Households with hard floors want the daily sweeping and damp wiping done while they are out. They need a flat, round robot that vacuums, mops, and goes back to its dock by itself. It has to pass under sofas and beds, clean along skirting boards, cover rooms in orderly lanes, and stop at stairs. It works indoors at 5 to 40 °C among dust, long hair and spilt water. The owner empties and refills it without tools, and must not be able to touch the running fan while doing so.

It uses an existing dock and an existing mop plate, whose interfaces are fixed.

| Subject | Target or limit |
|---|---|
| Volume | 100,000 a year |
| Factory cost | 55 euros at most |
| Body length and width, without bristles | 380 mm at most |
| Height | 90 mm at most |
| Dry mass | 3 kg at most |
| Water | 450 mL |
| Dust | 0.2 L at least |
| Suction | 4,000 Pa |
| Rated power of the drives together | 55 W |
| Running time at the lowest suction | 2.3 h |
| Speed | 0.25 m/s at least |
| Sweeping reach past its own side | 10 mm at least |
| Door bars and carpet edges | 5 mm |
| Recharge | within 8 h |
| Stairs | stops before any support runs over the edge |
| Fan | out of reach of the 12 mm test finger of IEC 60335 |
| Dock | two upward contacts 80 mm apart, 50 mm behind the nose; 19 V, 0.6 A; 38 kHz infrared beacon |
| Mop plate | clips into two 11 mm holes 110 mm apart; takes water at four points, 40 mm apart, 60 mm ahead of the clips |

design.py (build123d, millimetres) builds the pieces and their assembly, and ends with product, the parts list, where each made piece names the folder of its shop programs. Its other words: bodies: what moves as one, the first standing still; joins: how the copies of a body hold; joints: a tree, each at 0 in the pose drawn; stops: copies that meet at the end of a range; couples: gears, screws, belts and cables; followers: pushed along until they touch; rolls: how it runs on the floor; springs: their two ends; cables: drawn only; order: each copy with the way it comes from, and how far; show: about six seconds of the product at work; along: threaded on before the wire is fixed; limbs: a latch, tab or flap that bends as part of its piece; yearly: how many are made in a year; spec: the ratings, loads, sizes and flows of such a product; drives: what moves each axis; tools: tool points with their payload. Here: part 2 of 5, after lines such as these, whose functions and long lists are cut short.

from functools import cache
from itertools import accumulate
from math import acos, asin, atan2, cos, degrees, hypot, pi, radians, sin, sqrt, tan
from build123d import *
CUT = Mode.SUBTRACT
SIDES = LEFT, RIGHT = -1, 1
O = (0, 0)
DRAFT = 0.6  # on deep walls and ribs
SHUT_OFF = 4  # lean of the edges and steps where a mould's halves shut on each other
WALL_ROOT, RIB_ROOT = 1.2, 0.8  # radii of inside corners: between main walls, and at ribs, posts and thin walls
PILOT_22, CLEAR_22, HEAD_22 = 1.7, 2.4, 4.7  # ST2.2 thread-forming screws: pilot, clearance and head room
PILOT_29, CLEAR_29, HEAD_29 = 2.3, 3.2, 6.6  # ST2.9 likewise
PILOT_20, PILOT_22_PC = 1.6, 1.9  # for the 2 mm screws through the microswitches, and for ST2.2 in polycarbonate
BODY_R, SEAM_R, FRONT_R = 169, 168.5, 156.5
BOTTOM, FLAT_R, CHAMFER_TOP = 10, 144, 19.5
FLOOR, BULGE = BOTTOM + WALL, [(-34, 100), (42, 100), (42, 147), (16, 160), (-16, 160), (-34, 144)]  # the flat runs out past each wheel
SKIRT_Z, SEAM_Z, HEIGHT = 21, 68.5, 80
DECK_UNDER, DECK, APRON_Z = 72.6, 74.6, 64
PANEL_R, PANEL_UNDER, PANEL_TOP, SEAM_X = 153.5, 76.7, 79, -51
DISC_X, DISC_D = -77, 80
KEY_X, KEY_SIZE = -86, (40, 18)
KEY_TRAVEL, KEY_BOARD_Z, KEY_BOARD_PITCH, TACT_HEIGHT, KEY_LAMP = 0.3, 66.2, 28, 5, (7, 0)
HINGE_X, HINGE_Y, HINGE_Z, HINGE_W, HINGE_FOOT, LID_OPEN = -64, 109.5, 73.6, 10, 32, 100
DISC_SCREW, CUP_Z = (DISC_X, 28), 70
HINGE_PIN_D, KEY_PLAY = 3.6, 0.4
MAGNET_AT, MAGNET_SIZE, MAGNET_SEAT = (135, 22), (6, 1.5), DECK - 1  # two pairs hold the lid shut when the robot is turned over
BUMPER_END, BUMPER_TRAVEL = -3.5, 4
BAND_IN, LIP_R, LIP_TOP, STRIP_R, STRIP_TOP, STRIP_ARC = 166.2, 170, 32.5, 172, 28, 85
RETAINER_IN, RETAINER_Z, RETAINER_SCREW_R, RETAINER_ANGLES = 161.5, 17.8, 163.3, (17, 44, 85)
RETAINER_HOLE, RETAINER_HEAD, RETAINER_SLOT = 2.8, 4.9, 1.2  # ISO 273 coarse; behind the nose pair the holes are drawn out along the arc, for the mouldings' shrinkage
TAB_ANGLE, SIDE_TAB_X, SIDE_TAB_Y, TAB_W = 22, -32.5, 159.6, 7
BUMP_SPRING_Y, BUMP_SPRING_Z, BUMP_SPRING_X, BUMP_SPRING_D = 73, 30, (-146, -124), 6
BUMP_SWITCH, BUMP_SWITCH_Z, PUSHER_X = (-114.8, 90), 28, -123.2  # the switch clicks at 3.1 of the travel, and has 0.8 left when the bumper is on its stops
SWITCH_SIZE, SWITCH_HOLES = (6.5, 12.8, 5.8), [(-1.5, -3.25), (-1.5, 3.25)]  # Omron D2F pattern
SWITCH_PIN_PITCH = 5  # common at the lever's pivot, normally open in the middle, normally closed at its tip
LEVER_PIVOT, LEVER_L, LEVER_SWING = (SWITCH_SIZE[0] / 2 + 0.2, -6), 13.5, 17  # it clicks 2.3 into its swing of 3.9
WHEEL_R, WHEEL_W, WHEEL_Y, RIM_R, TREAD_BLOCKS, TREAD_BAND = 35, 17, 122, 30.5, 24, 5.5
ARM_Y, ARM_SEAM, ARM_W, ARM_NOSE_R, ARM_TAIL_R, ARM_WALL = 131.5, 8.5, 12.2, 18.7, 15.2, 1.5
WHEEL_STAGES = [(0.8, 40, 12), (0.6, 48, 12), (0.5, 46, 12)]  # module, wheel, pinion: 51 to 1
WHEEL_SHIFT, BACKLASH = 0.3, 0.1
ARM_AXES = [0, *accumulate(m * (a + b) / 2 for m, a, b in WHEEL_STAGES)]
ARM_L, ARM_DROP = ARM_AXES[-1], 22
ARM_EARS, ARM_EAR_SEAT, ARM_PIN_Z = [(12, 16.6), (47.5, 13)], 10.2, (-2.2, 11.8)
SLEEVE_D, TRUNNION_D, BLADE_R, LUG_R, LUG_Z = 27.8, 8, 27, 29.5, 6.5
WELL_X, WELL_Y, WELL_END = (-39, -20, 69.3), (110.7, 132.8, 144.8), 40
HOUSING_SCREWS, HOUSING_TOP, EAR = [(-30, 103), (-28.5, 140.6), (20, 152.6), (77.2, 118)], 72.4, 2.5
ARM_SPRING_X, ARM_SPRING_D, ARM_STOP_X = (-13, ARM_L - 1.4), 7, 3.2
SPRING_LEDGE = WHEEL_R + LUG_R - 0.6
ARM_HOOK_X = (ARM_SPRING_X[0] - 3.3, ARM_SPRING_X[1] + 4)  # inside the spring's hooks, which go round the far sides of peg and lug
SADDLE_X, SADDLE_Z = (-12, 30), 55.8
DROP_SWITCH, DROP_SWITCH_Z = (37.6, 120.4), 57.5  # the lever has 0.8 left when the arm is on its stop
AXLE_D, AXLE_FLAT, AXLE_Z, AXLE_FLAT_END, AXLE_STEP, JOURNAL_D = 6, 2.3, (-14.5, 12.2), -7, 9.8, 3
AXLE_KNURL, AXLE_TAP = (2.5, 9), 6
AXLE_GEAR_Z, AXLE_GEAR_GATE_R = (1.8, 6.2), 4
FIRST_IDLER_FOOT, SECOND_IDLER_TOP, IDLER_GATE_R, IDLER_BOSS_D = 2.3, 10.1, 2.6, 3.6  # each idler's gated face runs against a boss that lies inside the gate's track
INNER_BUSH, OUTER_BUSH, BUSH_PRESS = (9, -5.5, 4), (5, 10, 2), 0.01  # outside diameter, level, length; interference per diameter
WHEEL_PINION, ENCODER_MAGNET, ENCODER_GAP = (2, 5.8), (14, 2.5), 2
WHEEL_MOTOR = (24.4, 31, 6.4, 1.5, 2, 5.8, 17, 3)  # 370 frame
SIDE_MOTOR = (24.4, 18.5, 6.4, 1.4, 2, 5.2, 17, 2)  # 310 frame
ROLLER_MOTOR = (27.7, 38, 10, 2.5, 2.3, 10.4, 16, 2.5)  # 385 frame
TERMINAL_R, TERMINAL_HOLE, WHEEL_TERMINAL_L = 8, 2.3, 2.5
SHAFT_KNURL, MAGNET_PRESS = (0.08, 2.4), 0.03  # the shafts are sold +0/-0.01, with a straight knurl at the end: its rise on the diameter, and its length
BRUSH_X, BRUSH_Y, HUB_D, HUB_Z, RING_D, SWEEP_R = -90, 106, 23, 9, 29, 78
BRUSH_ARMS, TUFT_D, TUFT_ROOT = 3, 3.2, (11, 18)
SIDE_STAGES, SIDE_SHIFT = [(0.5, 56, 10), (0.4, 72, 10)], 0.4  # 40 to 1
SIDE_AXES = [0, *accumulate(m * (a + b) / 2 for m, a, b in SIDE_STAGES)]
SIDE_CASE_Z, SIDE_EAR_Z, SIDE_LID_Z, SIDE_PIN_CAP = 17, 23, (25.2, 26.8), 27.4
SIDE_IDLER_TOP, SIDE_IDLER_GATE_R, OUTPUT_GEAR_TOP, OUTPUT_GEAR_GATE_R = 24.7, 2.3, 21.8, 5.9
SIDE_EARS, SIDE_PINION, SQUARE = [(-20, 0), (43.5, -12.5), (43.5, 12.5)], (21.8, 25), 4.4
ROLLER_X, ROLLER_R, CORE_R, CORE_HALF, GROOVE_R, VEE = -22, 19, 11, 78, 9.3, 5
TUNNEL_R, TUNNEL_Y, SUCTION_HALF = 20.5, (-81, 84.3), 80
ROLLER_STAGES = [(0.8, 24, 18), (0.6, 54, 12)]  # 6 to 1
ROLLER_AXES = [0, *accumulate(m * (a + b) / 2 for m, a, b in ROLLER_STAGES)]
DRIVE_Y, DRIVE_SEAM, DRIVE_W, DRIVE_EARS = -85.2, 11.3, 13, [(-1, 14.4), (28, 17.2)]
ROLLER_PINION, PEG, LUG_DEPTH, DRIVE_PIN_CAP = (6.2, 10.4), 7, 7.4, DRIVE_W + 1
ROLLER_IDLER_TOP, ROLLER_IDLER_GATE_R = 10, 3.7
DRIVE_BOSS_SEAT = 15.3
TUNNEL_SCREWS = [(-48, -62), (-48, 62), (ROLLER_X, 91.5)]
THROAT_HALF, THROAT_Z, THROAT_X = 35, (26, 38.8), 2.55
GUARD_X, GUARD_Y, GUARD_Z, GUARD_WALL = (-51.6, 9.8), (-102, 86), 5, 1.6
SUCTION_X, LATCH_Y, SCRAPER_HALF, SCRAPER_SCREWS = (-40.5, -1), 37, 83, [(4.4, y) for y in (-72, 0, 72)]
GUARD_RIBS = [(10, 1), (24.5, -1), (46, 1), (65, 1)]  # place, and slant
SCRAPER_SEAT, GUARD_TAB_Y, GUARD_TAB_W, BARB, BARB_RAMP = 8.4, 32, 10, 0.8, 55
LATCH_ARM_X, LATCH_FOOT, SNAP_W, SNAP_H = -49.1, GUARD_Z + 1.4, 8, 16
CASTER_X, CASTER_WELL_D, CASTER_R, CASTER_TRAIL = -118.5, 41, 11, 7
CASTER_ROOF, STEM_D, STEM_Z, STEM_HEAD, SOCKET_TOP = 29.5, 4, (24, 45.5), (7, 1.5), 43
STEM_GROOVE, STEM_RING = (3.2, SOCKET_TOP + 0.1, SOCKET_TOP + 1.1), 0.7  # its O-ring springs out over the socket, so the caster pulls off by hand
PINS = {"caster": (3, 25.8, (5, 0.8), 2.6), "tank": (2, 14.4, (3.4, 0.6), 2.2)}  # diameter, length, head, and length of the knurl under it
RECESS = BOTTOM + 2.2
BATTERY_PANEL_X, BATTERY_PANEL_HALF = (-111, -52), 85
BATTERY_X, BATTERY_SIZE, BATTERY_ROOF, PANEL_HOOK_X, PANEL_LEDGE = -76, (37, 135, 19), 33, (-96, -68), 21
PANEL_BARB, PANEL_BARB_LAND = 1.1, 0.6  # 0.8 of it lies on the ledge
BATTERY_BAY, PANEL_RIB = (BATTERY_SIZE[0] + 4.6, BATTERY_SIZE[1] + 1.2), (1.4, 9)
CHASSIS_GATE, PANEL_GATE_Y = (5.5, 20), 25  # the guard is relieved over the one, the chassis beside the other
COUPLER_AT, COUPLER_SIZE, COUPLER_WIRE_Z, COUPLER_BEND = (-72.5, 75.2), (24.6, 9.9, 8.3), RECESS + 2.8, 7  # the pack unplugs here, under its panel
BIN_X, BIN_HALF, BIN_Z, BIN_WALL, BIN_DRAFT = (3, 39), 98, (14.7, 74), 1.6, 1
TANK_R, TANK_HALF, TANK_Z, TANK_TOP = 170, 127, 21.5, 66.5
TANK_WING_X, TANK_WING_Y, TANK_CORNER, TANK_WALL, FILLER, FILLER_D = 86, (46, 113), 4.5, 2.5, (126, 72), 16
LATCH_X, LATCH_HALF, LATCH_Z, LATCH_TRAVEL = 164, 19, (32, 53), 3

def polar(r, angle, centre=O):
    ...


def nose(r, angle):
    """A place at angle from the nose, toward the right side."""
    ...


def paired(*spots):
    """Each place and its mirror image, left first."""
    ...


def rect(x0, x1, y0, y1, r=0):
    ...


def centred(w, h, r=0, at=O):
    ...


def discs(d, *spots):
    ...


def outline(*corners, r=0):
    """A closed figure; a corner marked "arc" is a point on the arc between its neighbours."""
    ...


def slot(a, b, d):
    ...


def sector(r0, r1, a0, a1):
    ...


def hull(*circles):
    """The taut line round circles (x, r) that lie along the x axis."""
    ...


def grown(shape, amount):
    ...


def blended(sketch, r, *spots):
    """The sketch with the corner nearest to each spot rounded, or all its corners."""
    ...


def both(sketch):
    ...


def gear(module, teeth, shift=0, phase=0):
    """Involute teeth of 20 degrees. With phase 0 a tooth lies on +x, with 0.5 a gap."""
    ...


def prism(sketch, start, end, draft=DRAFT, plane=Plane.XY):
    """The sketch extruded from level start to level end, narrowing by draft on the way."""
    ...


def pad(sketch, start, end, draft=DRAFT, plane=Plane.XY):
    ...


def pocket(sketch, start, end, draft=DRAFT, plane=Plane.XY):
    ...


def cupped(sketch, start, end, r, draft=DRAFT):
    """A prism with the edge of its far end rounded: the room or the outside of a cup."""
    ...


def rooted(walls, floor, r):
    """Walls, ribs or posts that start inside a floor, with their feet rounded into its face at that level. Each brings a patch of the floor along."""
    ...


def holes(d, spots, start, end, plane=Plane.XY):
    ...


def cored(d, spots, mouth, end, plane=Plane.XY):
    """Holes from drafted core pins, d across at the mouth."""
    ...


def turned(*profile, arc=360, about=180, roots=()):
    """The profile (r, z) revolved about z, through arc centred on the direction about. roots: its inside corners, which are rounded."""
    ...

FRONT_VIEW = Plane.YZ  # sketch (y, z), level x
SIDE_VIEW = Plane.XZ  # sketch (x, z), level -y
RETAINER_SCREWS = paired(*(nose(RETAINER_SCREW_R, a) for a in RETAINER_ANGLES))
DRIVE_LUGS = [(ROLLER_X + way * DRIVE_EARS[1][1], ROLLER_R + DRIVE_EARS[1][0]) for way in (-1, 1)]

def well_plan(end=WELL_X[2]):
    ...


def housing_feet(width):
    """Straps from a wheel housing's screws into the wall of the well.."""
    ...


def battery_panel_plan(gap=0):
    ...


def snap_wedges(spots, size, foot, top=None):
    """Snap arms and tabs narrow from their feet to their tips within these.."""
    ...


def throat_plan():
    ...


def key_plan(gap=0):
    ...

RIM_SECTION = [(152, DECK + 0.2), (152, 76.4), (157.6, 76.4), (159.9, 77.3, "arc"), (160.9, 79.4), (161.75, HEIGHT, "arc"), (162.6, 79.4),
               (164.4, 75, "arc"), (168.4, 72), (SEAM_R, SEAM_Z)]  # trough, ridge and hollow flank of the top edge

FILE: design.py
def make_disc():
    bosses = paired(DISC_SCREW)
    with BuildPart() as disc:
        pad(discs(DISC_D, (DISC_X, 0)), PANEL_UNDER, PANEL_TOP, 0)
        fillet(disc.edges().sort_by(Axis.Z)[-1], 0.4)
        pad(discs(DISC_D - 4, (DISC_X, 0)) - discs(DISC_D - 6.8, (DISC_X, 0)), PANEL_UNDER, DECK, 0)
        pad(discs(4.9, *bosses), PANEL_UNDER, CUP_Z)
        cored(PILOT_22, bosses, CUP_Z, PANEL_UNDER + 0.3)
        pocket(key_plan(0.25), DECK, HEIGHT, 0)
    return disc.part


def make_key():
    flange = PANEL_UNDER - KEY_PLAY
    with BuildPart() as key:
        pad(key_plan(), flange, PANEL_TOP + 0.4, 0)
        fillet(key.edges().group_by(Axis.Z)[-1], 0.8)
        pad(key_plan(1.5), flange - 1, flange, 0)  # flange under the disc
        pocket(key_plan(-1.6), flange - 1, PANEL_TOP - 1.4, 0)
        pad(discs(4, (KEY_X, 0)), PANEL_TOP - 1.4, KEY_BOARD_Z + TACT_HEIGHT)  # stem
    return key.part


def make_lid():
    with BuildPart() as lid:
        plan = (discs(2 * PANEL_R) + (discs(2 * PANEL_R + 8) & outline((140, -28), (162, -9), (162, 9), (140, 28)))) & rect(SEAM_X + 0.25, 170, -170, 170)
        plan -= discs(DISC_D + 0.9, (DISC_X, 0))
        pad(plan, PANEL_TOP, PANEL_TOP - 1, 0)
        pad(plan, PANEL_TOP - 1, PANEL_UNDER, 22)
        # ribs that lie on the deck, and fences that place the hinges
        pad(sector(147.6, 149, -106, 106) + both(rect(-28, 130, 112, 113.4) & discs(2 * 148)) + rect(46, 47.4, -112.5, 112.5) + rect(-6, -4.6, -112.5, 112.5), PANEL_UNDER, DECK, 0)
        for way in (-1, 1):
            pad(both(centred(10, 1.2, 0, (HINGE_X + 26, HINGE_Y + way * (HINGE_W / 2 + 0.7)))), PANEL_UNDER, PANEL_UNDER - 1.2, 0)
        pad(discs(MAGNET_SIZE[0] + 2.8, *paired(MAGNET_AT)) - discs(MAGNET_SIZE[0] + 0.15, *paired(MAGNET_AT)), PANEL_UNDER, PANEL_UNDER - 1.2, 0)
    return lid.part


def make_lid_hinge():
    """A goose neck about its pins."""
    rise, reach, thick, neck = PANEL_UNDER - HINGE_Z, SEAM_X - 0.2 - HINGE_X, 4.4, 15
    arm_angle = degrees(atan2(rise, reach) - asin(thick / 2 / hypot(reach, rise))) - LID_OPEN
    with BuildPart() as hinge:
        bow = sector(neck, neck + thick, arm_angle, 20) & rect(-20, 20, -20, rise)
        arm = slot(O, polar(neck + thick / 2 - 0.02, arm_angle), thick)
        foot = outline((neck + 1, rise), (HINGE_FOOT, rise), (HINGE_FOOT, rise - 3.5), (neck + 7, rise - 3.7), polar(neck + thick - 0.3, -14), (neck + 1, 0))
        with BuildSketch(mode=Mode.PRIVATE) as side:
            add(bow + arm + discs(HINGE_PIN_D + 2.2) + foot)
            fillet(side.vertices().sort_by_distance(polar(neck, arm_angle + degrees(asin(thick / 2 / neck))))[0], 1.5)
        pad(side.sketch, -HINGE_W / 2, HINGE_W / 2 - 0.01)
        pad(discs(HINGE_PIN_D), -HINGE_W / 2 - 3, HINGE_W / 2 + 3, 0)
    return hinge.part


# ---------------------------------------------------------------- bumper

def make_bumper_rim():
    with BuildPart() as rim:
        hollow = [(164.7, 71.6), (161.8, DECK + 0.2)]
        add(turned(*RIM_SECTION, (166.55, SEAM_Z), (166.5, 65.6), (164.8, 65.6), *hollow, arc=180, roots=hollow))
        pocket(rect(BUMPER_END, 10, -170, 170), HEIGHT + 1, 60)
    return rim.part

def make_window_band():
    with BuildPart() as band:
        add(turned((BAND_IN, SKIRT_Z), (LIP_R, SKIRT_Z), (LIP_R - 0.12, LIP_TOP - 0.6), (BODY_R, LIP_TOP), (SEAM_R, SEAM_Z), (166.7, SEAM_Z), arc=180))
        pocket(rect(BUMPER_END, 10, -175, 175), SEAM_Z + 1, SKIRT_Z - 1)
        # screw bosses, side guides, spring seats and the ribs that push the switches
        inside = discs(2 * BAND_IN + 2)
        bosses = both(Sketch() + [slot(nose(RETAINER_SCREW_R, a), nose(BAND_IN + 0.5, a), 5.2) for a in RETAINER_ANGLES]) & inside
        pad(bosses, SKIRT_Z, SKIRT_Z + 6.5)
        cored(PILOT_22_PC, RETAINER_SCREWS, SKIRT_Z, SKIRT_Z + 7)
        pad(both(rect(SIDE_TAB_X - 8, SIDE_TAB_X + 4, SIDE_TAB_Y + 0.45, 170)) & inside, SKIRT_Z, SKIRT_Z + 3, 0)
        pad(both(rect(-160, BUMP_SPRING_X[0] + 0.1, BUMP_SPRING_Y - 1, BUMP_SPRING_Y + 1) + rect(BUMP_SPRING_X[0] - 1.7, BUMP_SPRING_X[0] + 0.1, BUMP_SPRING_Y - 3.5, BUMP_SPRING_Y + 4)) & inside, SKIRT_Z, BUMP_SPRING_Z + 4)
        pad(both(rect(BUMP_SPRING_X[0] - 1, BUMP_SPRING_X[0] + 5, BUMP_SPRING_Y - 1.4, BUMP_SPRING_Y + 1.4, 0.8)), BUMP_SPRING_Z - 1.4, BUMP_SPRING_Z + 1.4, 0)
        pocket(both(rect(BUMP_SPRING_X[0] - 0.4, BUMP_SPRING_X[0] + 1, BUMP_SPRING_Y - 1.5, BUMP_SPRING_Y + 1.5)), SKIRT_Z, BUMP_SPRING_Z - 1.4, 1)
        pad(both(rect(-145, PUSHER_X, BUMP_SWITCH[1] + 4, BUMP_SWITCH[1] + 6.2)) & inside, SKIRT_Z, BUMP_SWITCH_Z + 7)
        # groove for the rub strip's foot
        add(turned((167.4, 20), (171, 20), (171, 22.1), (168.7, 22.1), (168.7, 24), (167.4, 24), arc=2 * STRIP_ARC + 0.2), mode=CUT)
    return band.part


def make_rub_strip():
    with BuildPart() as strip:
        add(turned((167.5, SKIRT_Z), (STRIP_R - 0.6, SKIRT_Z), (STRIP_R, SKIRT_Z + 0.8), (STRIP_R - 0.1, STRIP_TOP - 1.6), (STRIP_R - 0.6, STRIP_TOP - 0.5, "arc"), (LIP_R, STRIP_TOP),
                   (LIP_R, 22.1), (168.65, 22.1), (168.65, 23.9), (167.5, 23.9), arc=2 * STRIP_ARC))
        # rounded ends
        end = nose(LIP_R + 1, STRIP_ARC)[0]
        for side in SIDES:
            pocket(outline((end - 5, STRIP_TOP + 0.1), (end - 1.5, STRIP_TOP - 1.4, "arc"), (end + 0.2, STRIP_TOP - 5), (end + 2, STRIP_TOP + 2)), side * 169.1, side * 175, 0, SIDE_VIEW)
    return strip.part


def retainer_holes(d):
    """Round at the nose, where two screws place the retainer, and slotted along the arc behind them."""
    slots = [slot(*(nose(RETAINER_SCREW_R, a + way * degrees(RETAINER_SLOT / 2 / RETAINER_SCREW_R)) for way in (-1, 1)), d) for a in RETAINER_ANGLES[1:]]
    return discs(d, *RETAINER_SCREWS[:2]) + both(Sketch() + slots)


def make_retainer():
    with BuildPart() as retainer:
        add(turned((RETAINER_IN, RETAINER_Z), (167.6, RETAINER_Z), (BODY_R, SKIRT_Z - 1), (BODY_R, SKIRT_Z), (RETAINER_IN, SKIRT_Z), arc=180))
        pad(retainer_holes(7.2) + both(rect(SIDE_TAB_X - 12, SIDE_TAB_X + 8, SIDE_TAB_Y - 3, SIDE_TAB_Y + 1)), RETAINER_Z, SKIRT_Z, 0)
        pocket(both(outline((-11, 158), (BUMPER_END - 0.7, 167), (BUMPER_END - 0.7, 172), (5, 172), (5, 158))), 0, 30, 0)
        pocket(retainer_holes(RETAINER_HEAD), RETAINER_Z, RETAINER_Z + 1.9, 0)
        pocket(retainer_holes(RETAINER_HOLE), RETAINER_Z, SKIRT_Z, 0)
        # pegs before and behind the chassis' side tabs, which end the travel
        front, rear = SIDE_TAB_X - TAB_W / 2 - BUMPER_TRAVEL, SIDE_TAB_X + TAB_W / 2
        pad(both(rect(front - 4, front, SIDE_TAB_Y - 2.8, SIDE_TAB_Y) + rect(rear, rear + 4, SIDE_TAB_Y - 2.8, SIDE_TAB_Y)), SKIRT_Z, SKIRT_Z + 2.4, 0)
    return retainer.part


# ---------------------------------------------------------------- drive wheels

def arm_plan(inset=0):
    plan = hull((0, ARM_NOSE_R - inset), (ARM_L, ARM_TAIL_R - inset))
    ears = discs(6.6, *paired(*ARM_EARS))
    return plan - ears if inset else plan + ears


def motor_holes(motor, x):
    """The hole for a motor's boss at x, and those for its two screws."""
    return discs(motor[2] + 0.1, (x, 0)) + discs(motor[7] + 0.2, *paired((x, motor[6] / 2)))


def make_left_arm_case():
    pivot, pins = (ARM_L, 0), [(x, 0) for x in ARM_AXES[1:3]]
    with BuildPart() as case:
        pad(arm_plan(), ARM_SEAM, 0)
        # sleeve round the motor, whose end is the inner pivot
        shoulder = WELL_Y[0] + 0.2 - ARM_Y
        pad(discs(SLEEVE_D + 2.2, pivot), 0, shoulder, 1)
        pad(discs(SLEEVE_D, pivot), shoulder, shoulder - 2.7, 1.5)
        # blade that works the drop switch, with the spring's lug on it
        pad(rect(ARM_L - 1.4, ARM_L + 1.4, 13, BLADE_R), ARM_SEAM, -17)
        pad(rect(ARM_L - 1.4, ARM_L + 2.6, 14.5, LUG_R + 2.5) - discs(1.8, (ARM_L + 2.6, LUG_R)), ARM_SEAM, 2 * LUG_Z - ARM_SEAM)
        pad(outline((ARM_L, 14.5), (ARM_L, LUG_R - 3), (ARM_L - 13, 14.5)), ARM_SEAM, LUG_Z - 0.5)  # gusset
        add(cupped(discs(WHEEL_MOTOR[0] + 1, pivot), shoulder - 2.7, 0, 0.7, 1), mode=CUT)  # its corner stays inside the motor's chamfer
        add(cupped(arm_plan(ARM_WALL), ARM_SEAM, ARM_WALL, RIB_ROOT), mode=CUT)
        # the axle's bush lies between a shoulder and the wheel's hub, each idler's pin between two blind seats
        d, z, length = INNER_BUSH
        pad(discs(d + 4), 0, z)
        fillet(case.edges().filter_by(GeomType.CIRCLE).filter_by_position(Axis.Z, -0.01, 0.01).sort_by_distance(O)[0], RIB_ROOT)
        holes(d, [O], z, z + length)
        pocket(discs(d + 0.6), z, z + 1.1, 15)
        pocket(discs(d - 1.2), ARM_WALL, z + length, 2)
        pocket(discs(2 * AXLE_GEAR_GATE_R + 3.4), ARM_WALL, ARM_WALL - 0.5, 30)  # the vestige of the axle gear's gate runs free in here
        pad(discs(5.4, pins[0]) + discs(4.2, pins[1]), 0, ARM_PIN_Z[0] - 1.2, 2)
        pad(discs(IDLER_BOSS_D, pins[1]), ARM_WALL, FIRST_IDLER_FOOT - 0.2, 0)
        holes(1.98, pins, ARM_PIN_Z[0], FIRST_IDLER_FOOT)
        pocket(motor_holes(WHEEL_MOTOR, ARM_L), 0, ARM_WALL, 0)
        cored(PILOT_22, paired(*ARM_EARS), ARM_SEAM, ARM_WALL)
    return case.part


def make_right_arm_case():
    with BuildPart() as case:
        add(make_left_arm_case())
        mirror(about=Plane.XZ, mode=Mode.REPLACE)
    return case.part


def make_arm_cover():
    pivot, inside, pins = (ARM_L, 0), ARM_W - ARM_WALL, [(x, 0) for x in ARM_AXES[1:3]]
    with BuildPart() as cover:
        pad(arm_plan(), ARM_SEAM, ARM_W)
        pocket(arm_plan(ARM_WALL), ARM_SEAM, inside)
        # outer pivot
        shoulder = WELL_Y[2] - 0.2 - ARM_Y
        pad(discs(TRUNNION_D + 4, pivot), ARM_W, shoulder, 0)
        pad(discs(TRUNNION_D, pivot), shoulder, shoulder + 2.8, 0)
        pocket(discs(4.6, pivot), inside, shoulder + 1.3)
        # seat of the outer bush, with a lip behind it
        d, z, length = OUTER_BUSH
        pad(discs(d + 3.4), inside, z, 0)
        pad(discs(d + 3), ARM_W, ARM_W + 0.5, 20)
        holes(d, [O], z, z + length)
        holes(JOURNAL_D + 0.4, [O], z, ARM_W + 1)
        pad(discs(4.6, *pins), ARM_W, ARM_PIN_Z[1] + 1.1, 20)
        pad(discs(IDLER_BOSS_D, pins[0]), inside, SECOND_IDLER_TOP + 0.2, 0)
        holes(2.05, pins, ARM_SEAM, ARM_PIN_Z[1] + 0.1)
        holes(HEAD_22, paired(*ARM_EARS), ARM_EAR_SEAT, ARM_W)
        holes(CLEAR_22, paired(*ARM_EARS), ARM_SEAM, ARM_W)
    return cover.part


def make_axle_gear():
    module, teeth, _ = WHEEL_STAGES[0]
    with BuildPart() as wheel:
        pad(gear(module, teeth, -WHEEL_SHIFT, 0.5), *AXLE_GEAR_Z, 0)
        pocket(discs(25.6) - discs(9.6), AXLE_GEAR_Z[1], 3.8, 0)
        pad(discs(9.6), 3.8, AXLE_STEP)
        holes(AXLE_D - 0.08, [O], 0, AXLE_STEP)
    return wheel.part


def make_second_idler():
    with BuildPart() as idler:
        pad(gear(WHEEL_STAGES[0][0], WHEEL_STAGES[0][2], WHEEL_SHIFT), 1.7, 6.7, 0)
        pad(gear(*WHEEL_STAGES[1][:2], -WHEEL_SHIFT, 0.5), 6.7, SECOND_IDLER_TOP, 0)
        pocket(discs(23.4) - discs(2 * IDLER_GATE_R + 1.4), SECOND_IDLER_TOP, 8.6, 0)
        holes(2.1, [O], 0, ARM_W)
    return idler.part


def make_first_idler():
    with BuildPart() as idler:
        pad(gear(*WHEEL_STAGES[2][:2], -WHEEL_SHIFT, 0.5), FIRST_IDLER_FOOT, 5.3, 0)
        pocket(discs(18.4) - discs(2 * IDLER_GATE_R + 1.4), FIRST_IDLER_FOOT, 3.5, 0)
        pad(gear(WHEEL_STAGES[1][0], WHEEL_STAGES[1][2], WHEEL_SHIFT), 5.3, 10.5, 0)
        holes(2.1, [O], 0, ARM_W)
    return idler.part


def pinion(stage, shift, span, motor):
    """A motor's brass pinion, from z = 0."""
    with BuildPart() as part:
        pad(gear(stage[0], stage[2], shift), 0, span[1] - span[0], 0)
        holes(motor[4], [O], 0, span[1] - span[0])
    return part.part


def make_wheel_pinion():
    return pinion(WHEEL_STAGES[-1], WHEEL_SHIFT, WHEEL_PINION, WHEEL_MOTOR)


def make_axle():
    """Knurled under its gear, with two flats and an M3 thread for the wheel.."""
    (z0, z1), r, journal = AXLE_Z, AXLE_D / 2, JOURNAL_D / 2
    with BuildPart() as axle:
        add(turned((0, z0), (r - 0.3, z0), (r, z0 + 0.3), (r, AXLE_STEP - 0.3), (r - 0.3, AXLE_STEP), (journal, AXLE_STEP), (journal, z1 - 0.3), (journal - 0.3, z1), (0, z1)))
        pocket(both(rect(-r, r, AXLE_FLAT, AXLE_D)), z0, AXLE_FLAT_END, 0)
        add(turned((0, z0), (1.5, z0), (1.5, z0 + AXLE_TAP), (1.25, z0 + AXLE_TAP), (1.25, z0 + AXLE_TAP + 2), (0, z0 + AXLE_TAP + 2.75)), mode=CUT)
    return axle.part


def bush(bore, seat):
    """ISO 2795 sintered bronze.."""
    outside, _, length = seat
    with BuildPart() as part:
        pad(discs(outside * (1 + BUSH_PRESS)) - discs(bore + 0.04), 0, length, 0)
        chamfer(part.edges().filter_by(GeomType.CIRCLE), 0.2)
    return part.part


WHEEL_Z = (WHEEL_Y - WHEEL_W / 2 - ARM_Y, WHEEL_Y + WHEEL_W / 2 - ARM_Y)


def make_wheel_hub():
    """Open toward the arm, which it overlaps as a guard against hair."""
    z0, z1 = WHEEL_Z
    web, root = AXLE_Z[0] - 1.5, (RIM_R - 2.2, z0 + 2)
    with BuildPart() as hub:
        add(turned((0, web), (6, web), (9, z0), (RIM_R - 0.2, z0), (RIM_R, z1), (RIM_R - 2, z1), root, (9.6, z0 + 2), (6.6, web + 2), (5.2, web + 2), (5.1, -5.7), (0, -5.7), roots=[root]))
        for k in range(6):
            pad(Rot(Z=60 * k) * rect(4.6, RIM_R - 1.5, -0.75, 0.75), web, -7.5)  # spokes
        pocket(discs(AXLE_D + 0.2) & centred(2 * AXLE_D, 2 * AXLE_FLAT + 0.2), AXLE_FLAT_END - 0.2, AXLE_Z[0])
        pocket(discs(AXLE_D + 1.2), -5.7, AXLE_FLAT_END - 0.2, 15)
        holes(3.3, [O], z0, 0)
    return hub.part


def make_tyre():
    """Three bands of blocks; the outer band is staggered."""
    (z0, z1), band, step = WHEEL_Z, TREAD_BAND, 360 / TREAD_BLOCKS

    def grooves(width, depth, phase):
        return Sketch() + [Rot(Z=step * (k + phase)) * outline((WHEEL_R - depth, -width / 2), (WHEEL_R + 1, -width / 2 - 0.8), (WHEEL_R + 1, width / 2 + 0.8), (WHEEL_R - depth, width / 2)) for k in range(TREAD_BLOCKS)]

    with BuildPart() as tyre:
        add(turned((RIM_R - 0.2, z0), (WHEEL_R - 1, z0), (WHEEL_R - 0.3, z0 + band), (WHEEL_R, z0 + band), (WHEEL_R, z1 - band), (WHEEL_R - 0.3, z1 - band), (WHEEL_R - 1, z1), (RIM_R, z1)))
        pocket(grooves(3.4, 2.2, 0.5), z0, z0 + band, 0)
        pocket(grooves(2.4, 1.4, 0.5), z0 + band, z1 - band, 0)
        pocket(grooves(3.4, 2.2, 0), z1 - band, z1, 0)
    return tyre.part


def housing_openings():
    """The spring's slot in the roof, over its ledge and behind it, and the way out for the drop switch's wires.."""
    x, y, z, lane = ARM_SPRING_X[0], ARM_Y + LUG_Z, WHEEL_R + LUG_R, ARM_SPRING_D / 2 + 0.4
    plans = [(rect(WELL_X[1] + 1.4, x + 1, y - lane, y + lane), SPRING_LEDGE), (rect(x, ARM_L + 6, y - lane, y + lane), z - lane), (rect(18, 30, WELL_Y[0] - 4, WELL_Y[0] + 1.3), 62)]
    return [prism(plan, level, HOUSING_TOP + 0.5, -SHUT_OFF) for plan, level in plans]


def make_right_wheel_housing():
    """Caps the well, and with it the arm's two pivots.."""
    roof, pivot = HOUSING_TOP - 1.4, (ARM_L, WHEEL_R)
    switch = [(DROP_SWITCH[0] + x, DROP_SWITCH[1] + y) for x, y in SWITCH_HOLES]
    hook_x, hook_y, ledge = ARM_SPRING_X[0], ARM_Y + LUG_Z, SPRING_LEDGE
    with BuildPart() as housing:
        pad(grown(well_plan(), 2.6), WHEEL_R, HOUSING_TOP)
        pocket(outline((62, HOUSING_TOP + 1), (75, HOUSING_TOP + 1), (75, HOUSING_TOP - 12)), -100, -150, 0, SIDE_VIEW)
        pad(housing_feet(7), WHEEL_R, WHEEL_R + EAR, 0)
        room = prism(well_plan(), WHEEL_R, roof) - prism(outline((60, roof + 1.6), (75, roof + 1.6), (75, roof - 13.4)), -100, -150, 0, SIDE_VIEW)
        add(room, mode=CUT)
        holes(CLEAR_29, HOUSING_SCREWS, WHEEL_R, WHEEL_R + EAR)
        holes(SLEEVE_D + 0.25, [pivot], -WELL_Y[0] + 4, -WELL_Y[0] - 1, SIDE_VIEW)
        holes(TRUNNION_D + 0.25, [pivot], -WELL_Y[2] + 1, -WELL_Y[2] - 4, SIDE_VIEW)
        # two ribs that the whole width of the arm bears on
        ribs = Sketch() + [rect(way * ARM_STOP_X - 1.2, way * ARM_STOP_X + 1.2, ARM_Y - 0.3, WELL_Y[2] + 0.5) for way in (-1, 1)]
        add((prism(ribs, roof, WHEEL_R + ARM_NOSE_R - 1) - prism(Pos(0, WHEEL_R + 0.02) * arm_plan(), -100, -150, 0, SIDE_VIEW)).solids())
        # the spring is laid in from above, through a slot in the roof, and hooked over a peg with a toe
        pad(rect(WELL_X[1] - 0.5, hook_x + 0.3, hook_y - ARM_SPRING_D / 2, hook_y + ARM_SPRING_D / 2), roof, ledge - 3.4)
        add(housing_openings(), mode=CUT)
        pad(rect(hook_x - 2.8, hook_x - 0.3, hook_y - 1.6, hook_y + 1.6), ledge, ledge + 3.6)
        pad(rect(hook_x - 3.9, hook_x - 1, hook_y - 1.4, hook_y + 1.4), ledge + 2, ledge + 3.6, 0)
        pocket(rect(hook_x - 4.4, hook_x - 2.8, hook_y - 1.8, hook_y + 1.8), ledge - 3.4, ledge, 0)  # window under the toe
        # boss of the drop switch
        pad(slot(*switch, 5.2), roof, DROP_SWITCH_Z + SWITCH_SIZE[2])
        cored(PILOT_20, switch, DROP_SWITCH_Z + SWITCH_SIZE[2], HOUSING_TOP)
        # two saddles that carry the leads on their way to the rear
        pad(Sketch() + [rect(x - 1, x + 1, BIN_HALF + 3, WELL_Y[0] - 1) for x in SADDLE_X], WHEEL_R, SADDLE_Z)
    return housing.part


def make_left_wheel_housing():
    with BuildPart() as housing:
        add(make_right_wheel_housing())
        mirror(about=Plane.XZ, mode=Mode.REPLACE)
    return housing.part


def motor_can(motor, terminal=1):
    """Front face on z = 0, terminals at the back.."""
    d, length, boss_d, boss_h, shaft_d, _, pitch, thread = motor
    with BuildPart() as can:
        pad(discs(d), 0, -length, 0)
        chamfer(can.edges().filter_by(GeomType.CIRCLE), 0.6)
        pad(discs(boss_d), -length - 1, boss_h, 0)
        pad(both(centred(2, 0.5, 0, (0, TERMINAL_R))), -length, -length - terminal, 0)
        holes(shaft_d + 0.1, [O], -length - 1, boss_h)
        holes(thread, paired((0, pitch / 2)), 0, -4)
        holes(d - 7, [O], -4.4, 1.6 - length)  # between its two magnets
    return can.part


def motor_shaft(motor, tail=0):
    (d, length), (rise, knurl), lead_in = motor[:2], SHAFT_KNURL, 0.6
    with BuildPart() as shaft:
        pad(discs(motor[4]), -length - 1 - tail, motor[5], 0)
        chamfer(shaft.edges().filter_by(GeomType.CIRCLE), 0.2)
        pad(discs(motor[4] + rise), motor[5] - lead_in - knurl, motor[5] - lead_in, 0)
        pad(discs(d - 7.8) - [Rot(Z=a) * rect(4, d, -0.8, 0.8) for a in (0, 120, 240)], -4.7, 6 - length, 0)
        pad(discs(5), 6 - length, 1.9 - length, 0)
    return shaft.part


def make_encoder_magnet():
    with BuildPart() as magnet:
        pad(discs(ENCODER_MAGNET[0]) - discs(WHEEL_MOTOR[4] - MAGNET_PRESS), 0, ENCODER_MAGNET[1], 0)
    return magnet.part


def spring(outer, wire, length):
    with BuildPart() as coil:
        pad(discs(outer) - discs(outer - 2 * wire), 0, length, 0)
    return coil.part


SPRINGS = {  # outside diameter, wire, fitted length, free length, active coils
    "arm": (ARM_SPRING_D, 0.8, ARM_HOOK_X[1] - ARM_HOOK_X[0], 38, 33),  # lengths inside the hooks; 18 N: 10 N on each tyre
    "bumper": (BUMP_SPRING_D, 0.4, BUMP_SPRING_X[1] - BUMP_SPRING_X[0], 29, 12),
    "latch": (4, 0.35, LATCH_Z[0] - TANK_Z - TANK_WALL, 12, 6)}


def make_arm_spring():
    return spring(*SPRINGS["arm"][:3])


def make_bumper_spring():
    return spring(*SPRINGS["bumper"][:3])


def make_latch_spring():
    return spring(*SPRINGS["latch"][:3])


def make_switch():
    """Lies on z = 0."""
    with BuildPart() as switch:
        pad(centred(*SWITCH_SIZE[:2], 0.4), 0, SWITCH_SIZE[2], 0)
        for y in (-SWITCH_PIN_PITCH, 0, SWITCH_PIN_PITCH):
            pad(centred(3, 0.9, 0, (-SWITCH_SIZE[0] / 2 - 1, y)), 2.7, 3.1, 0)
        holes(2.1, SWITCH_HOLES, 0, SWITCH_SIZE[2])
        holes(0.8, [LEVER_PIVOT], 0.85, 4.95)
    return switch.part


def make_switch_lever():
    with BuildPart() as lever:
        pad(Pos(*LEVER_PIVOT) * (Rot(Z=-LEVER_SWING) * rect(-0.15, 0.15, 0, LEVER_L) + discs(0.7)), 0.9, 4.9, 0)
    return lever.part


# ---------------------------------------------------------------- side brushes

def side_plan(inset=0):
    return hull(*[(x, r - inset) for x, r in zip(SIDE_AXES, (16.4, 16.8, 13))])


def side_ears():
    return Sketch() + [slot(spot, (0.8 * spot[0] + 4 * (spot[0] > 0), 0.7 * spot[1]), 6) for spot in SIDE_EARS]


def make_side_case():
    """Its ring shows through the chassis round the brush's hub."""
    top = SIDE_LID_Z[0]
    with BuildPart() as case:
        pad(side_plan(), top, SIDE_CASE_Z)
        pad(side_ears(), top, SIDE_EAR_Z, 0)
        pocket(side_plan(1.5), top, SIDE_CASE_Z + 1.5)
        pad(discs(RING_D), SIDE_CASE_Z, HUB_Z + 3.3)
        pocket(discs(RING_D - 3.2), HUB_Z + 3.3, SIDE_CASE_Z)
        pad(discs(10.8), SIDE_CASE_Z, HUB_Z + 3.3)  # plain bearing of the output
        pocket(discs(7.3), SIDE_CASE_Z + 1.5, HUB_Z + 3)
        pad(discs(4.6, (SIDE_AXES[1], 0)), SIDE_CASE_Z, SIDE_CASE_Z - 2, 0)
        holes(1.48, [(SIDE_AXES[1], 0)], SIDE_CASE_Z - 1, top)
        holes(CLEAR_22, SIDE_EARS, SIDE_EAR_Z, top)
    return case.part


def make_side_lid():
    with BuildPart() as lid:
        pad(side_plan() + side_ears(), *SIDE_LID_Z, 0)
        pad((side_plan(1.65) - side_plan(2.75)) & (rect(-20, -2, -20, 20) + rect(SIDE_AXES[2] + 4, 50, -20, 20)), SIDE_LID_Z[0], SIDE_LID_Z[0] - 1.2, 0)
        pad(discs(6, (-2, 0)) - discs(3.6, (-2, 0)), SIDE_LID_Z[0], 22.1, 0)  # thrust ring over the output gear
        pad(discs(4, (SIDE_AXES[1], 0)), SIDE_LID_Z[1], SIDE_PIN_CAP, 0)
        pad(discs(3, (SIDE_AXES[1], 0)), SIDE_LID_Z[0], SIDE_IDLER_TOP + 0.2, 0)  # the idler runs against this boss, inside the track of its gate
        holes(1.55, [(SIDE_AXES[1], 0)], SIDE_IDLER_TOP, SIDE_PIN_CAP - 1.3)
        pocket(motor_holes(SIDE_MOTOR, SIDE_AXES[2]) + discs(CLEAR_22, *SIDE_EARS), *SIDE_LID_Z, 0)
    return lid.part


def make_side_output_gear():
    """With the square that drives the brush.."""
    with BuildPart() as wheel:
        pad(gear(*SIDE_STAGES[0][:2], -SIDE_SHIFT, 0.5), 18.8, OUTPUT_GEAR_TOP, 0)
        pocket(discs(23.6) - discs(11), 18.8, 20.1, 0)
        pad(discs(9), 18.8, 18.6, 0)
        pad(discs(7.1), 18.6, HUB_Z + 3)
        pad(centred(SQUARE, SQUARE, 0.5), HUB_Z + 3, HUB_Z + 0.6, 0)
        pocket(discs(3.4), OUTPUT_GEAR_TOP, 15.5)
        holes(PILOT_22, [O], HUB_Z, 16)
    return wheel.part


def make_side_idler():
    with BuildPart() as idler:
        pad(gear(SIDE_STAGES[0][0], SIDE_STAGES[0][2], SIDE_SHIFT), 18.7, 22.3, 0)
        pad(gear(*SIDE_STAGES[1][:2], -SIDE_SHIFT, 0.5), 22.3, SIDE_IDLER_TOP, 0)
        pocket(discs(24.6) - discs(2 * SIDE_IDLER_GATE_R + 1.2), SIDE_IDLER_TOP, 23.7, 0)
        holes(1.6, [O], 0, 30)
    return idler.part


def make_side_pinion():
    return pinion(SIDE_STAGES[-1], SIDE_SHIFT, SIDE_PINION, SIDE_MOTOR)


def brush_arms():
    return [Plane(Rot(Z=360 * k / BRUSH_ARMS) * Pos(Z=HUB_Z) * FRONT_VIEW.location) for k in range(BRUSH_ARMS)]


def make_brush_hub():
    r = HUB_D / 2
    with BuildPart() as hub:
        add(turned((0, HUB_Z - 3), (r - 3.2, HUB_Z - 3), (r - 2.9, HUB_Z - 2), (r - 1.6, HUB_Z - 2), (r - 0.4, HUB_Z - 1.3, "arc"), (r, HUB_Z), (r - 0.1, HUB_Z + 2.8), (0, HUB_Z + 2.8)))
        for arm in brush_arms():
            pad(discs(5.4), r - 2.5, TUFT_ROOT[1], 3, arm)
            holes(TUFT_D, [O], TUFT_ROOT[0], TUFT_ROOT[1], arm)
        pocket(discs(18) - discs(9.4), HUB_Z + 2.8, HUB_Z - 0.2, 0)
        pocket(centred(SQUARE + 0.1, SQUARE + 0.1), HUB_Z + 2.8, HUB_Z + 0.6, 0)
        holes(6, [O], 0, HUB_Z - 1)
        holes(CLEAR_22, [O], 0, HUB_Z + 1)
    return hub.part


def make_tuft():
    root, split, strands = TUFT_ROOT[1] + 1, 48, range(-6, 7)
    fan = [(root - 1, -1.5), (33, -1.8, "arc"), (split, -3.25)]
    for k in strands:
        x, y = SWEEP_R - 1.2 * (k % 3) - 0.06 * k * k, 1.35 * k
        fan += [(x, y - 0.3), (x, y + 0.3), (split + 7 * (k % 2), 0.5 * (k + 0.5) * (1 + 0.4 * (k % 2)))]
    fan[-1:] = [(split, 3.25), (33, 1.8, "arc"), (root - 1, 1.5)]
    droop = outline((root - 1, HUB_Z - 1.4), (35, 2.3, "arc"), (58, 0.05), (SWEEP_R + 1, 0.05), (SWEEP_R + 1, 0.55), (62, 0.55), (35, 4.9, "arc"), (root - 1, HUB_Z + 1.4))
    with BuildPart() as tuft:
        pad(outline(*fan), 0, 12, 0)
        add(prism(droop, -10, 10, 0, SIDE_VIEW), mode=Mode.INTERSECT)
        pad(discs(TUFT_D), TUFT_ROOT[0], root, 0, brush_arms()[0])
    return tuft.part


# ---------------------------------------------------------------- roller, its housing and its drive

def vee(z):
    """How far a row of the roller stands to the side at z."""
    return VEE * (2 * abs(z) / CORE_HALF - 1)


def vee_band(width, inner, outer):
    """The root of one row, which points along +y."""
    ends = [-CORE_HALF, 0, CORE_HALF]
    band = outline(*[(vee(z) - width / 2, z) for z in ends], *[(vee(z) + width / 2, z) for z in reversed(ends)])
    return prism(band, -3, -15, 0, SIDE_VIEW) & prism(discs(2 * outer) - discs(2 * inner), -CORE_HALF - 1, CORE_HALF + 1, 0)


def row_line(z):
    """Foot and tip of a row at z."""
    return Vector(vee(z), sqrt(CORE_R ** 2 - vee(z) ** 2), z), Vector(*polar(ROLLER_R - 0.1, 90 - 38 * vee(z) / VEE), z)


def make_roller_core():
    with BuildPart() as core:
        pad(discs(2 * CORE_R), -CORE_HALF, CORE_HALF, 0)
        for way in (-1, 1):
            pocket(discs(15.6), way * CORE_HALF, way)
        with PolarLocations(0, 4):
            add(vee_band(2.4, GROOVE_R, CORE_R + 2), mode=CUT)
    return core.part


def make_roller_blade():
    with BuildPart() as blade:
        add(vee_band(2.3, GROOVE_R + 0.03, CORE_R + 0.8))
        for way in (-1, 1):
            sections = []
            for k in range(7):
                foot, tip = row_line(way * (2.5 + k * (CORE_HALF - 3) / 6))
                foot += (tip - foot).normalized() * 0.2
                across = (tip - foot).normalized().cross(Vector(0, 0, 1))
                sections.append(Face(Wire.make_polygon([foot - across * 0.75, foot + across * 0.75, tip + across * 0.5, tip - across * 0.5])))
            loft(sections)
    return blade.part


def make_bristle_strip():
    """Free, the bristles reach BRISTLE_R, into the floor that they sweep."""
    spread, reach = 1.8, ROLLER_R - 0.02
    with BuildPart() as strip:
        add(vee_band(2.3, GROOVE_R + 0.03, CORE_R + 0.8))
        tufts = []
        for z in (way * (4.2 + 3.78 * k) for way in (-1, 1) for k in range(20)):
            foot, tip = row_line(z)
            along = (tip - foot).normalized()
            ahead, aside = foot.dot(along), abs(foot.cross(along).Z) + spread
            tufts.append(Solid.make_cone(0.62, spread, sqrt(reach ** 2 - aside ** 2) - ahead, Plane(foot, z_dir=along)))
        add(tufts)
    return strip.part


def roller_end():
    """Flange and plug, with the core's end at z = 0.."""
    with BuildPart() as end:
        pad(discs(2 * CORE_R + 2), 0, 2, 0)
        pad(discs(15.5), 0, -8)
        pocket(discs(12), -8, 0)
    return end.part


def make_drive_end():
    with BuildPart() as end:
        add(roller_end())
        pad(centred(PEG + 0.1, PEG + 0.1), 2, 4.5, 0)
        pad(centred(PEG + 0.1, PEG + 0.1), 4.5, 10, 10)  # tapered, so that the roller can be swung out
        pocket(discs(2.6), -1, 8)
    return end.part


def make_idle_end():
    with BuildPart() as end:
        add(roller_end())
        pad(discs(6.6), 0, -7)
        holes(2.95, [O], -6, 2)
    return end.part


def make_bearing_cap():
    """About the roller's axis, y down."""
    with BuildPart() as cap:
        pad(rect(-8, 8, -8, ROLLER_R - GUARD_Z - GUARD_WALL - 0.1, 1.5), TUNNEL_Y[1] - 0.3, TUNNEL_Y[1] - 3.2, 0)
        pad(discs(7), TUNNEL_Y[1] - 3, CORE_HALF + 2.3, 0)
        holes(3.15, [O], CORE_HALF, TUNNEL_Y[1])
    return cap.part


def make_roller_housing():
    axis, (y0, y1) = (ROLLER_X, ROLLER_R), TUNNEL_Y
    with BuildPart() as housing:
        pad(discs(2 * TUNNEL_R + 4, axis), 100, -100, 0, SIDE_VIEW)
        add(prism(rect(-50, 5, y0 - 2.1, y1 + 2.1), ROLLER_R, 50), mode=Mode.INTERSECT)
        pad(rect(ROLLER_X, THROAT_X, -THROAT_HALF - 3.7, THROAT_HALF + 3.7), ROLLER_R, THROAT_Z[1] + 3.5, BIN_DRAFT)
        pad(Sketch() + [slot(spot, (spot[0] + 5, spot[1]) if spot[0] < ROLLER_X else (spot[0], spot[1] - 6), 7) for spot in TUNNEL_SCREWS], ROLLER_R, ROLLER_R + EAR, 0)
        # posts for the gear case
        for x, z in DRIVE_LUGS:
            pad(rect(x - 2.6, x + 2.6, DRIVE_Y, DRIVE_Y + LUG_DEPTH), ROLLER_R, z + 3, 0.5)
        add(prism(discs(2 * TUNNEL_R, axis), 100, -100, 0, SIDE_VIEW) & prism(rect(-50, 5, y0, y1), ROLLER_R - 1, 50), mode=CUT)
        holes(PILOT_22, DRIVE_LUGS, -DRIVE_Y - LUG_DEPTH, -DRIVE_Y + 1, SIDE_VIEW)
        holes(DRIVE_BOSS_SEAT, [axis], -y0 - 1, -DRIVE_Y + 1, SIDE_VIEW)
        holes(CLEAR_29, TUNNEL_SCREWS, ROLLER_R, ROLLER_R + EAR)
        pocket(throat_plan(), THROAT_X + 1, ROLLER_X + 3, DRAFT, FRONT_VIEW)
        pocket(rect(ROLLER_X, ROLLER_X + TUNNEL_R - 0.7, 2 - THROAT_HALF, THROAT_HALF - 2), THROAT_Z[0] - 3, THROAT_Z[0] + 1, 0)  # blunts the sill
        # pocket of the bearing cap
        for x, end in ((-9.2, ROLLER_R), (0, ROLLER_R + 8.2), (9.2, ROLLER_R)):
            pad(centred(2, 4.2, 0, (ROLLER_X + x, y1 - 1.3)), ROLLER_R + sqrt(TUNNEL_R ** 2 - x ** 2) + 0.6, end)
    return housing.part


def drive_plan(inset=0):
    plan = hull(*[(x, r - inset) for x, r in zip(ROLLER_AXES, (12.2, 18.7, 14.5))])
    ears = discs(5.6, *paired(*DRIVE_EARS))
    return plan - ears if inset else plan + ears

def make_drive_case():
    idler = (ROLLER_AXES[1], 0)
    with BuildPart() as case:
        pad(drive_plan(), DRIVE_SEAM, 0)
        pocket(drive_plan(1.4), DRIVE_SEAM, 1.8)
        pad(discs(15), 0, DRIVE_Y - TUNNEL_Y[0])
        pocket(discs(12.25), 1.8, -5)
        pad(discs(6.6, idler), 0, -1.9, 0)
        holes(2.95, [idler], -1.5, 2)
        holes(2, [idler], -2, 2)
        pocket(motor_holes(ROLLER_MOTOR, ROLLER_AXES[2]), 0, 2, 0)
        cored(PILOT_22, paired(DRIVE_EARS[0]), DRIVE_SEAM, 0)
        cored(CLEAR_22 + 0.2, paired(DRIVE_EARS[1]), DRIVE_SEAM, 0)
    return case.part


def make_drive_cover():
    with BuildPart() as cover:
        pad(drive_plan(), DRIVE_SEAM, DRIVE_W, 0)
        pad((drive_plan(1.55) - drive_plan(2.75)) & (rect(-15, -5, -20, 20) + rect(ROLLER_AXES[2], 60, -20, 20)), DRIVE_SEAM, DRIVE_SEAM - 1.2, 0)
        pad(discs(3, (-5, 0)), DRIVE_SEAM, 6.2)  # thrust peg behind the socket gear
        pad(discs(6.4, (ROLLER_AXES[1], 0)), DRIVE_W, DRIVE_PIN_CAP, 10)  # shuts the idler's pin in
        pad(discs(5.2, (ROLLER_AXES[1], 0)), DRIVE_SEAM, ROLLER_IDLER_TOP + 0.2, 0)  # the idler runs against this boss, inside the track of its gate
        holes(3.05, [(ROLLER_AXES[1], 0)], ROLLER_IDLER_TOP, DRIVE_W - 0.3)
        holes(CLEAR_22, paired(*DRIVE_EARS), DRIVE_SEAM, DRIVE_W)
    return cover.part


def make_socket_gear():
    """Its square socket drives the roller.."""
    with BuildPart() as wheel:
        pad(gear(*ROLLER_STAGES[0][:2], 0, 0.5), 2, 6, 0)
        pad(discs(12), 2, -4)
        pocket(centred(PEG + 0.4, PEG + 0.4, 0.3), -4, 4.3)
    return wheel.part


def make_roller_idler():
    with BuildPart() as idler:
        pad(gear(ROLLER_STAGES[0][0], ROLLER_STAGES[0][2]), 2, 6.5, 0)
        pad(gear(*ROLLER_STAGES[1][:2], -WHEEL_SHIFT, 0.5), 6.5, ROLLER_IDLER_TOP, 0)
        pocket(discs(27) - discs(2 * ROLLER_IDLER_GATE_R + 1.6), ROLLER_IDLER_TOP, 8.4, 0)
        pocket(discs(9.4) - discs(6.4), 2, 5, 0)
        holes(3.1, [O], 0, DRIVE_W)
    return idler.part


def make_roller_pinion():
    return pinion(ROLLER_STAGES[-1], WHEEL_SHIFT, ROLLER_PINION, ROLLER_MOTOR)


def hook(foot, ledge, thick=1.3):
    """Side view of a snap arm whose outer face is at 0; its barb lies on the ledge's edge with a ramp, so that it can be prised off."""
    root = ledge - 0.17
    crest = root + BARB / tan(radians(BARB_RAMP))
    return outline((-thick - 0.1, foot), (0.1, foot), (0, root), (BARB, crest), (BARB, crest + 0.3), (-0.4, crest + 2.2), (-thick + 0.1, crest + 2.2))


def make_guard():
    (x0, x1), (y0, y1), inside = GUARD_X, GUARD_Y, GUARD_Z + GUARD_WALL
    ramp = SUCTION_X[0] - 3
    with BuildPart() as guard:
        pad(rect(x0, x1, y0, y1, 1), BOTTOM, GUARD_Z)
        pocket(outline((x0 - 1, BOTTOM - 1.2), (x0 - 1, 0), (ramp, 0), (ramp, GUARD_Z)), -SCRAPER_HALF, SCRAPER_HALF, 0, SIDE_VIEW)
        pad(both(Sketch() + [slot((x0 + 3.5, y + way * 0.9), (ramp + 0.8, y - way * 0.9), 1.3) for y, way in GUARD_RIBS]), BOTTOM - 1.5, GUARD_Z, 0)  # slanted ribs on the ramp
        pocket(rect(SUCTION_X[1], x1 + 1, -SCRAPER_HALF, SCRAPER_HALF), GUARD_Z - 1, SCRAPER_SEAT)
        tray = prism(rect(x0 + 1.6, x1 - 1.5, y0 + 1.5, y1 - 1.5), BOTTOM, inside)
        tray -= prism(outline((x0, BOTTOM + 0.1), (x0, 0), (ramp + 0.5, 0), (ramp + 0.5, inside)), -y1, SCRAPER_HALF + 1.5, 0, SIDE_VIEW)
        add(tray - prism(rect(SUCTION_X[1] - 1.5, x1, -SCRAPER_HALF - 1.4, y1), inside, BOTTOM, 2), mode=CUT)
        # suction opening with its centre bar, and the finger recess
        pocket(both(rect(SUCTION_X[0], SUCTION_X[1] + 0.1, 1.2, SUCTION_HALF)), 0, inside, 0)
        pocket(both(rect(SUCTION_X[0], SUCTION_X[1] + 0.1, 1.2, SUCTION_HALF)), inside, BOTTOM, -2)
        pocket(rect(x0 - 2, x0 + 4.2, -17.5, 17.5, 1.9), 0, BOTTOM, 0)
        # end wall of the tunnel, under the gear case's boss
        pad(rect(ROLLER_X - 19.3, ROLLER_X + 19.8, TUNNEL_Y[0] - 2, TUNNEL_Y[0] - 0.2), inside, ROLLER_R - 0.2)
        holes(16, [(ROLLER_X, ROLLER_R)], -TUNNEL_Y[0] - 1, -TUNNEL_Y[0] + 3, SIDE_VIEW)
        pad(discs(5, *SCRAPER_SCREWS), BOTTOM, BOTTOM + 3.8)
        cored(PILOT_22, SCRAPER_SCREWS, SCRAPER_SEAT, BOTTOM + 4)
        pocket(discs(6.6, CHASSIS_GATE), BOTTOM, BOTTOM - 0.6, 30)  # room for the vestige of the chassis' sprue
        # two latches in front, and two tabs behind that it swings on
        for side in SIDES:
            y = side * LATCH_Y
            pocket(rect(x0 - 1, -46.5, y - 6, y + 6), 0, BOTTOM, 0)
            arm = Pos(LATCH_ARM_X, 0) * hook(LATCH_FOOT, ROLLER_R).mirror(Plane.YZ) + rect(-49, -46, LATCH_FOOT, LATCH_FOOT + 1.8)
            add(prism(arm, y0, -y0, 0, SIDE_VIEW) & snap_wedges([(LATCH_ARM_X, y)], (SNAP_W, SNAP_W), LATCH_FOOT))
            tab = outline((x1 - 1.9, BOTTOM - 0.5), (x1 - 0.05, BOTTOM - 0.5), (x1 - 0.05, FLOOR + 0.1), (x1 + 1.8, FLOOR + 0.1), (x1 + 1.8, FLOOR + 1.7), (x1 - 1.7, FLOOR + 1.7))
            add(prism(tab, y0, -y0, 0, SIDE_VIEW) & snap_wedges([(x1, side * GUARD_TAB_Y)], (SNAP_W, GUARD_TAB_W), BOTTOM - 1))
    return guard.part


SCRAPER_SECTION = [(SUCTION_X[1] + x, z) for x, z in [
    (2.5, SCRAPER_SEAT), (0.2, SCRAPER_SEAT), (0.2, GUARD_Z - 0.2), (-4.6, 0.6), (-4.1, 0), (1.2, GUARD_Z - 0.6), (1.2, SCRAPER_SEAT - 1.2), (2.5, SCRAPER_SEAT - 1.2)]]


def make_scraper():
    """A rubber lip on the floor behind the roller; its foot is squeezed between the guard and the bar."""
    with BuildPart() as scraper:
        pad(outline(*SCRAPER_SECTION), -SUCTION_HALF, SUCTION_HALF, 0, SIDE_VIEW)
    return scraper.part


def make_scraper_bar():
    x = SUCTION_X[1]
    with BuildPart() as bar:
        pad(rect(x + 1.3, GUARD_X[1], -SCRAPER_HALF + 0.3, SCRAPER_HALF - 0.3, 0.6), SCRAPER_SEAT, GUARD_Z)
        pocket(rect(x, x + 2.7, -SUCTION_HALF - 0.3, SUCTION_HALF + 0.3), SCRAPER_SEAT, SCRAPER_SEAT - 1, 0)
        holes(HEAD_22, SCRAPER_SCREWS, GUARD_Z, GUARD_Z + 2)
        holes(CLEAR_22, SCRAPER_SCREWS, GUARD_Z, SCRAPER_SEAT)
    return bar.part


# ---------------------------------------------------------------- caster

def make_caster_fork():
    top, inner, web = CASTER_ROOF - 1.5, 10.1, (-7.8, -5.6)
    with BuildPart() as fork:
        legs = blended(both(rect(-13, 13.5, inner, 12.9)) + rect(*web, -11, 11), WALL_ROOT, *paired(*[(x, inner) for x in web]))
        add(rooted(prism(legs, top - 1, CASTER_R - 4), top - 2, RIB_ROOT))
        add(prism(discs(CASTER_WELL_D - 2.6), 0, top, 0), mode=Mode.INTERSECT)
        pocket(outline((-14, 18), (3, CASTER_R - 4), (3, 0), (-14, 0)) + outline((10.5, CASTER_R - 4), (14, CASTER_R - 1), (14, 0), (10.5, 0)), -14, 14, 0, SIDE_VIEW)
        pad(discs(CASTER_WELL_D - 2.6), top - 2, top, 0)
        pad(discs(9), top - 1, STEM_Z[0], 0)
        pad(discs(9), top - 1, CASTER_ROOF - 0.05, 0)
        holes(STEM_D - 0.08, [O], 0, CASTER_ROOF)
        holes(2.95, [(CASTER_TRAIL, CASTER_R)], -14, 14, SIDE_VIEW)
    return fork.part


def make_caster_roller():
    """A barrel, cored from both ends."""
    with BuildPart() as roller:
        add(turned((0, -9.9), (3.2, -9.9), (3.2, -9.5), (8.6, -9.5), (CASTER_R, 0, "arc"), (8.6, 9.5), (3.2, 9.5), (3.2, 9.9), (0, 9.9)))
        for way in (-1, 1):
            add(turned((3.2, way * 9.5), (7.2, way * 9.5), (7.1, way), (3.3, way)), mode=CUT)
            cored(3.35, [O], way * 10, 0)
    return roller.part


def make_caster_stem():
    """Headed, and knurled in the fork.."""
    (z0, z1), (head_d, head_h), r = STEM_Z, STEM_HEAD, STEM_D / 2
    groove_d, low, high = STEM_GROOVE
    with BuildPart() as stem:
        add(turned((0, z0 - head_h), (head_d / 2 - 0.3, z0 - head_h), (head_d / 2, z0 - head_h + 0.3), (head_d / 2, z0), (r, z0), (r, low), (groove_d / 2, low), (groove_d / 2, high),
                   (r, high), (r, z1 - 0.4), (r - 0.4, z1), (0, z1)))
    return stem.part


def pin_profile(name):
    """A headed axle, from its tip at z = 0.."""
    d, length, (head_d, head_h), _ = PINS[name]
    return [(0, 0), (0.4 * d, 0), (d / 2, 0.1 * d), (d / 2, length), (head_d / 2, length), (head_d / 2, length + head_h - 0.2), (head_d / 2 - 0.2, length + head_h), (0, length + head_h)]


def make_caster_pin():
    with BuildPart() as pin:
        add(turned(*pin_profile("caster")))
    return pin.part


def make_tank_pin():
    with BuildPart() as pin:
        add(turned(*pin_profile("tank")))
    return pin.part


# ---------------------------------------------------------------- bottom panels and charging pads

def panel_hook(thick=1.3, nose_h=3):
    """Side view of a snap arm whose outer face is at 0. Its barb is square, since it carries the pack."""
    foot, top = BOTTOM + 1, PANEL_LEDGE + nose_h
    return outline((-thick - 0.1, foot), (0.1, foot), (0, PANEL_LEDGE), (PANEL_BARB, PANEL_LEDGE), (PANEL_BARB, PANEL_LEDGE + PANEL_BARB_LAND), (-0.4, top), (-thick + 0.1, top))


def make_battery_panel():
    with BuildPart() as panel:
        pad(battery_panel_plan(), BOTTOM, RECESS - 0.2, 0)
        pocket(rect(BATTERY_PANEL_X[1] - 4, 0, -17.5, 17.5, 1.9), BOTTOM, BOTTOM + 0.8, 0)  # finger recess before the guard
        pocket(both(rect(BATTERY_PANEL_X[1] - 1.6, 0, LATCH_Y - 7, LATCH_Y + 7, 0.8)), BOTTOM, BOTTOM + 0.8, 0)  # and one before each of its latches
        for way in (-1, 1):  # a rib along each side of the pack carries it to the hooks
            x = BATTERY_X + way * (BATTERY_SIZE[0] / 2 + 0.3)
            pad(rect(x, x + way * PANEL_RIB[0], 2 - BATTERY_BAY[1] / 2, BATTERY_BAY[1] / 2 - 2), RECESS - 0.2, RECESS - 0.2 + PANEL_RIB[1])
        for x in PANEL_HOOK_X:
            arm = prism(Pos(BATTERY_PANEL_HALF - 0.1, 0) * panel_hook(), x - SNAP_W, x + SNAP_W, 0, FRONT_VIEW)
            add(arm & snap_wedges([(x, BATTERY_PANEL_HALF)], (SNAP_W, SNAP_W), BOTTOM + 1))
        mirror(about=Plane.XZ)
        x, y = COUPLER_AT[0] + COUPLER_SIZE[0] / 2 + 0.25, COUPLER_AT[1]
        pad(rect(x, x + 1.2, y - 4, y + 4), RECESS - 0.2, COUPLER_WIRE_Z - 1.2)  # keeps the coupler out of the harness hole
    return panel.part
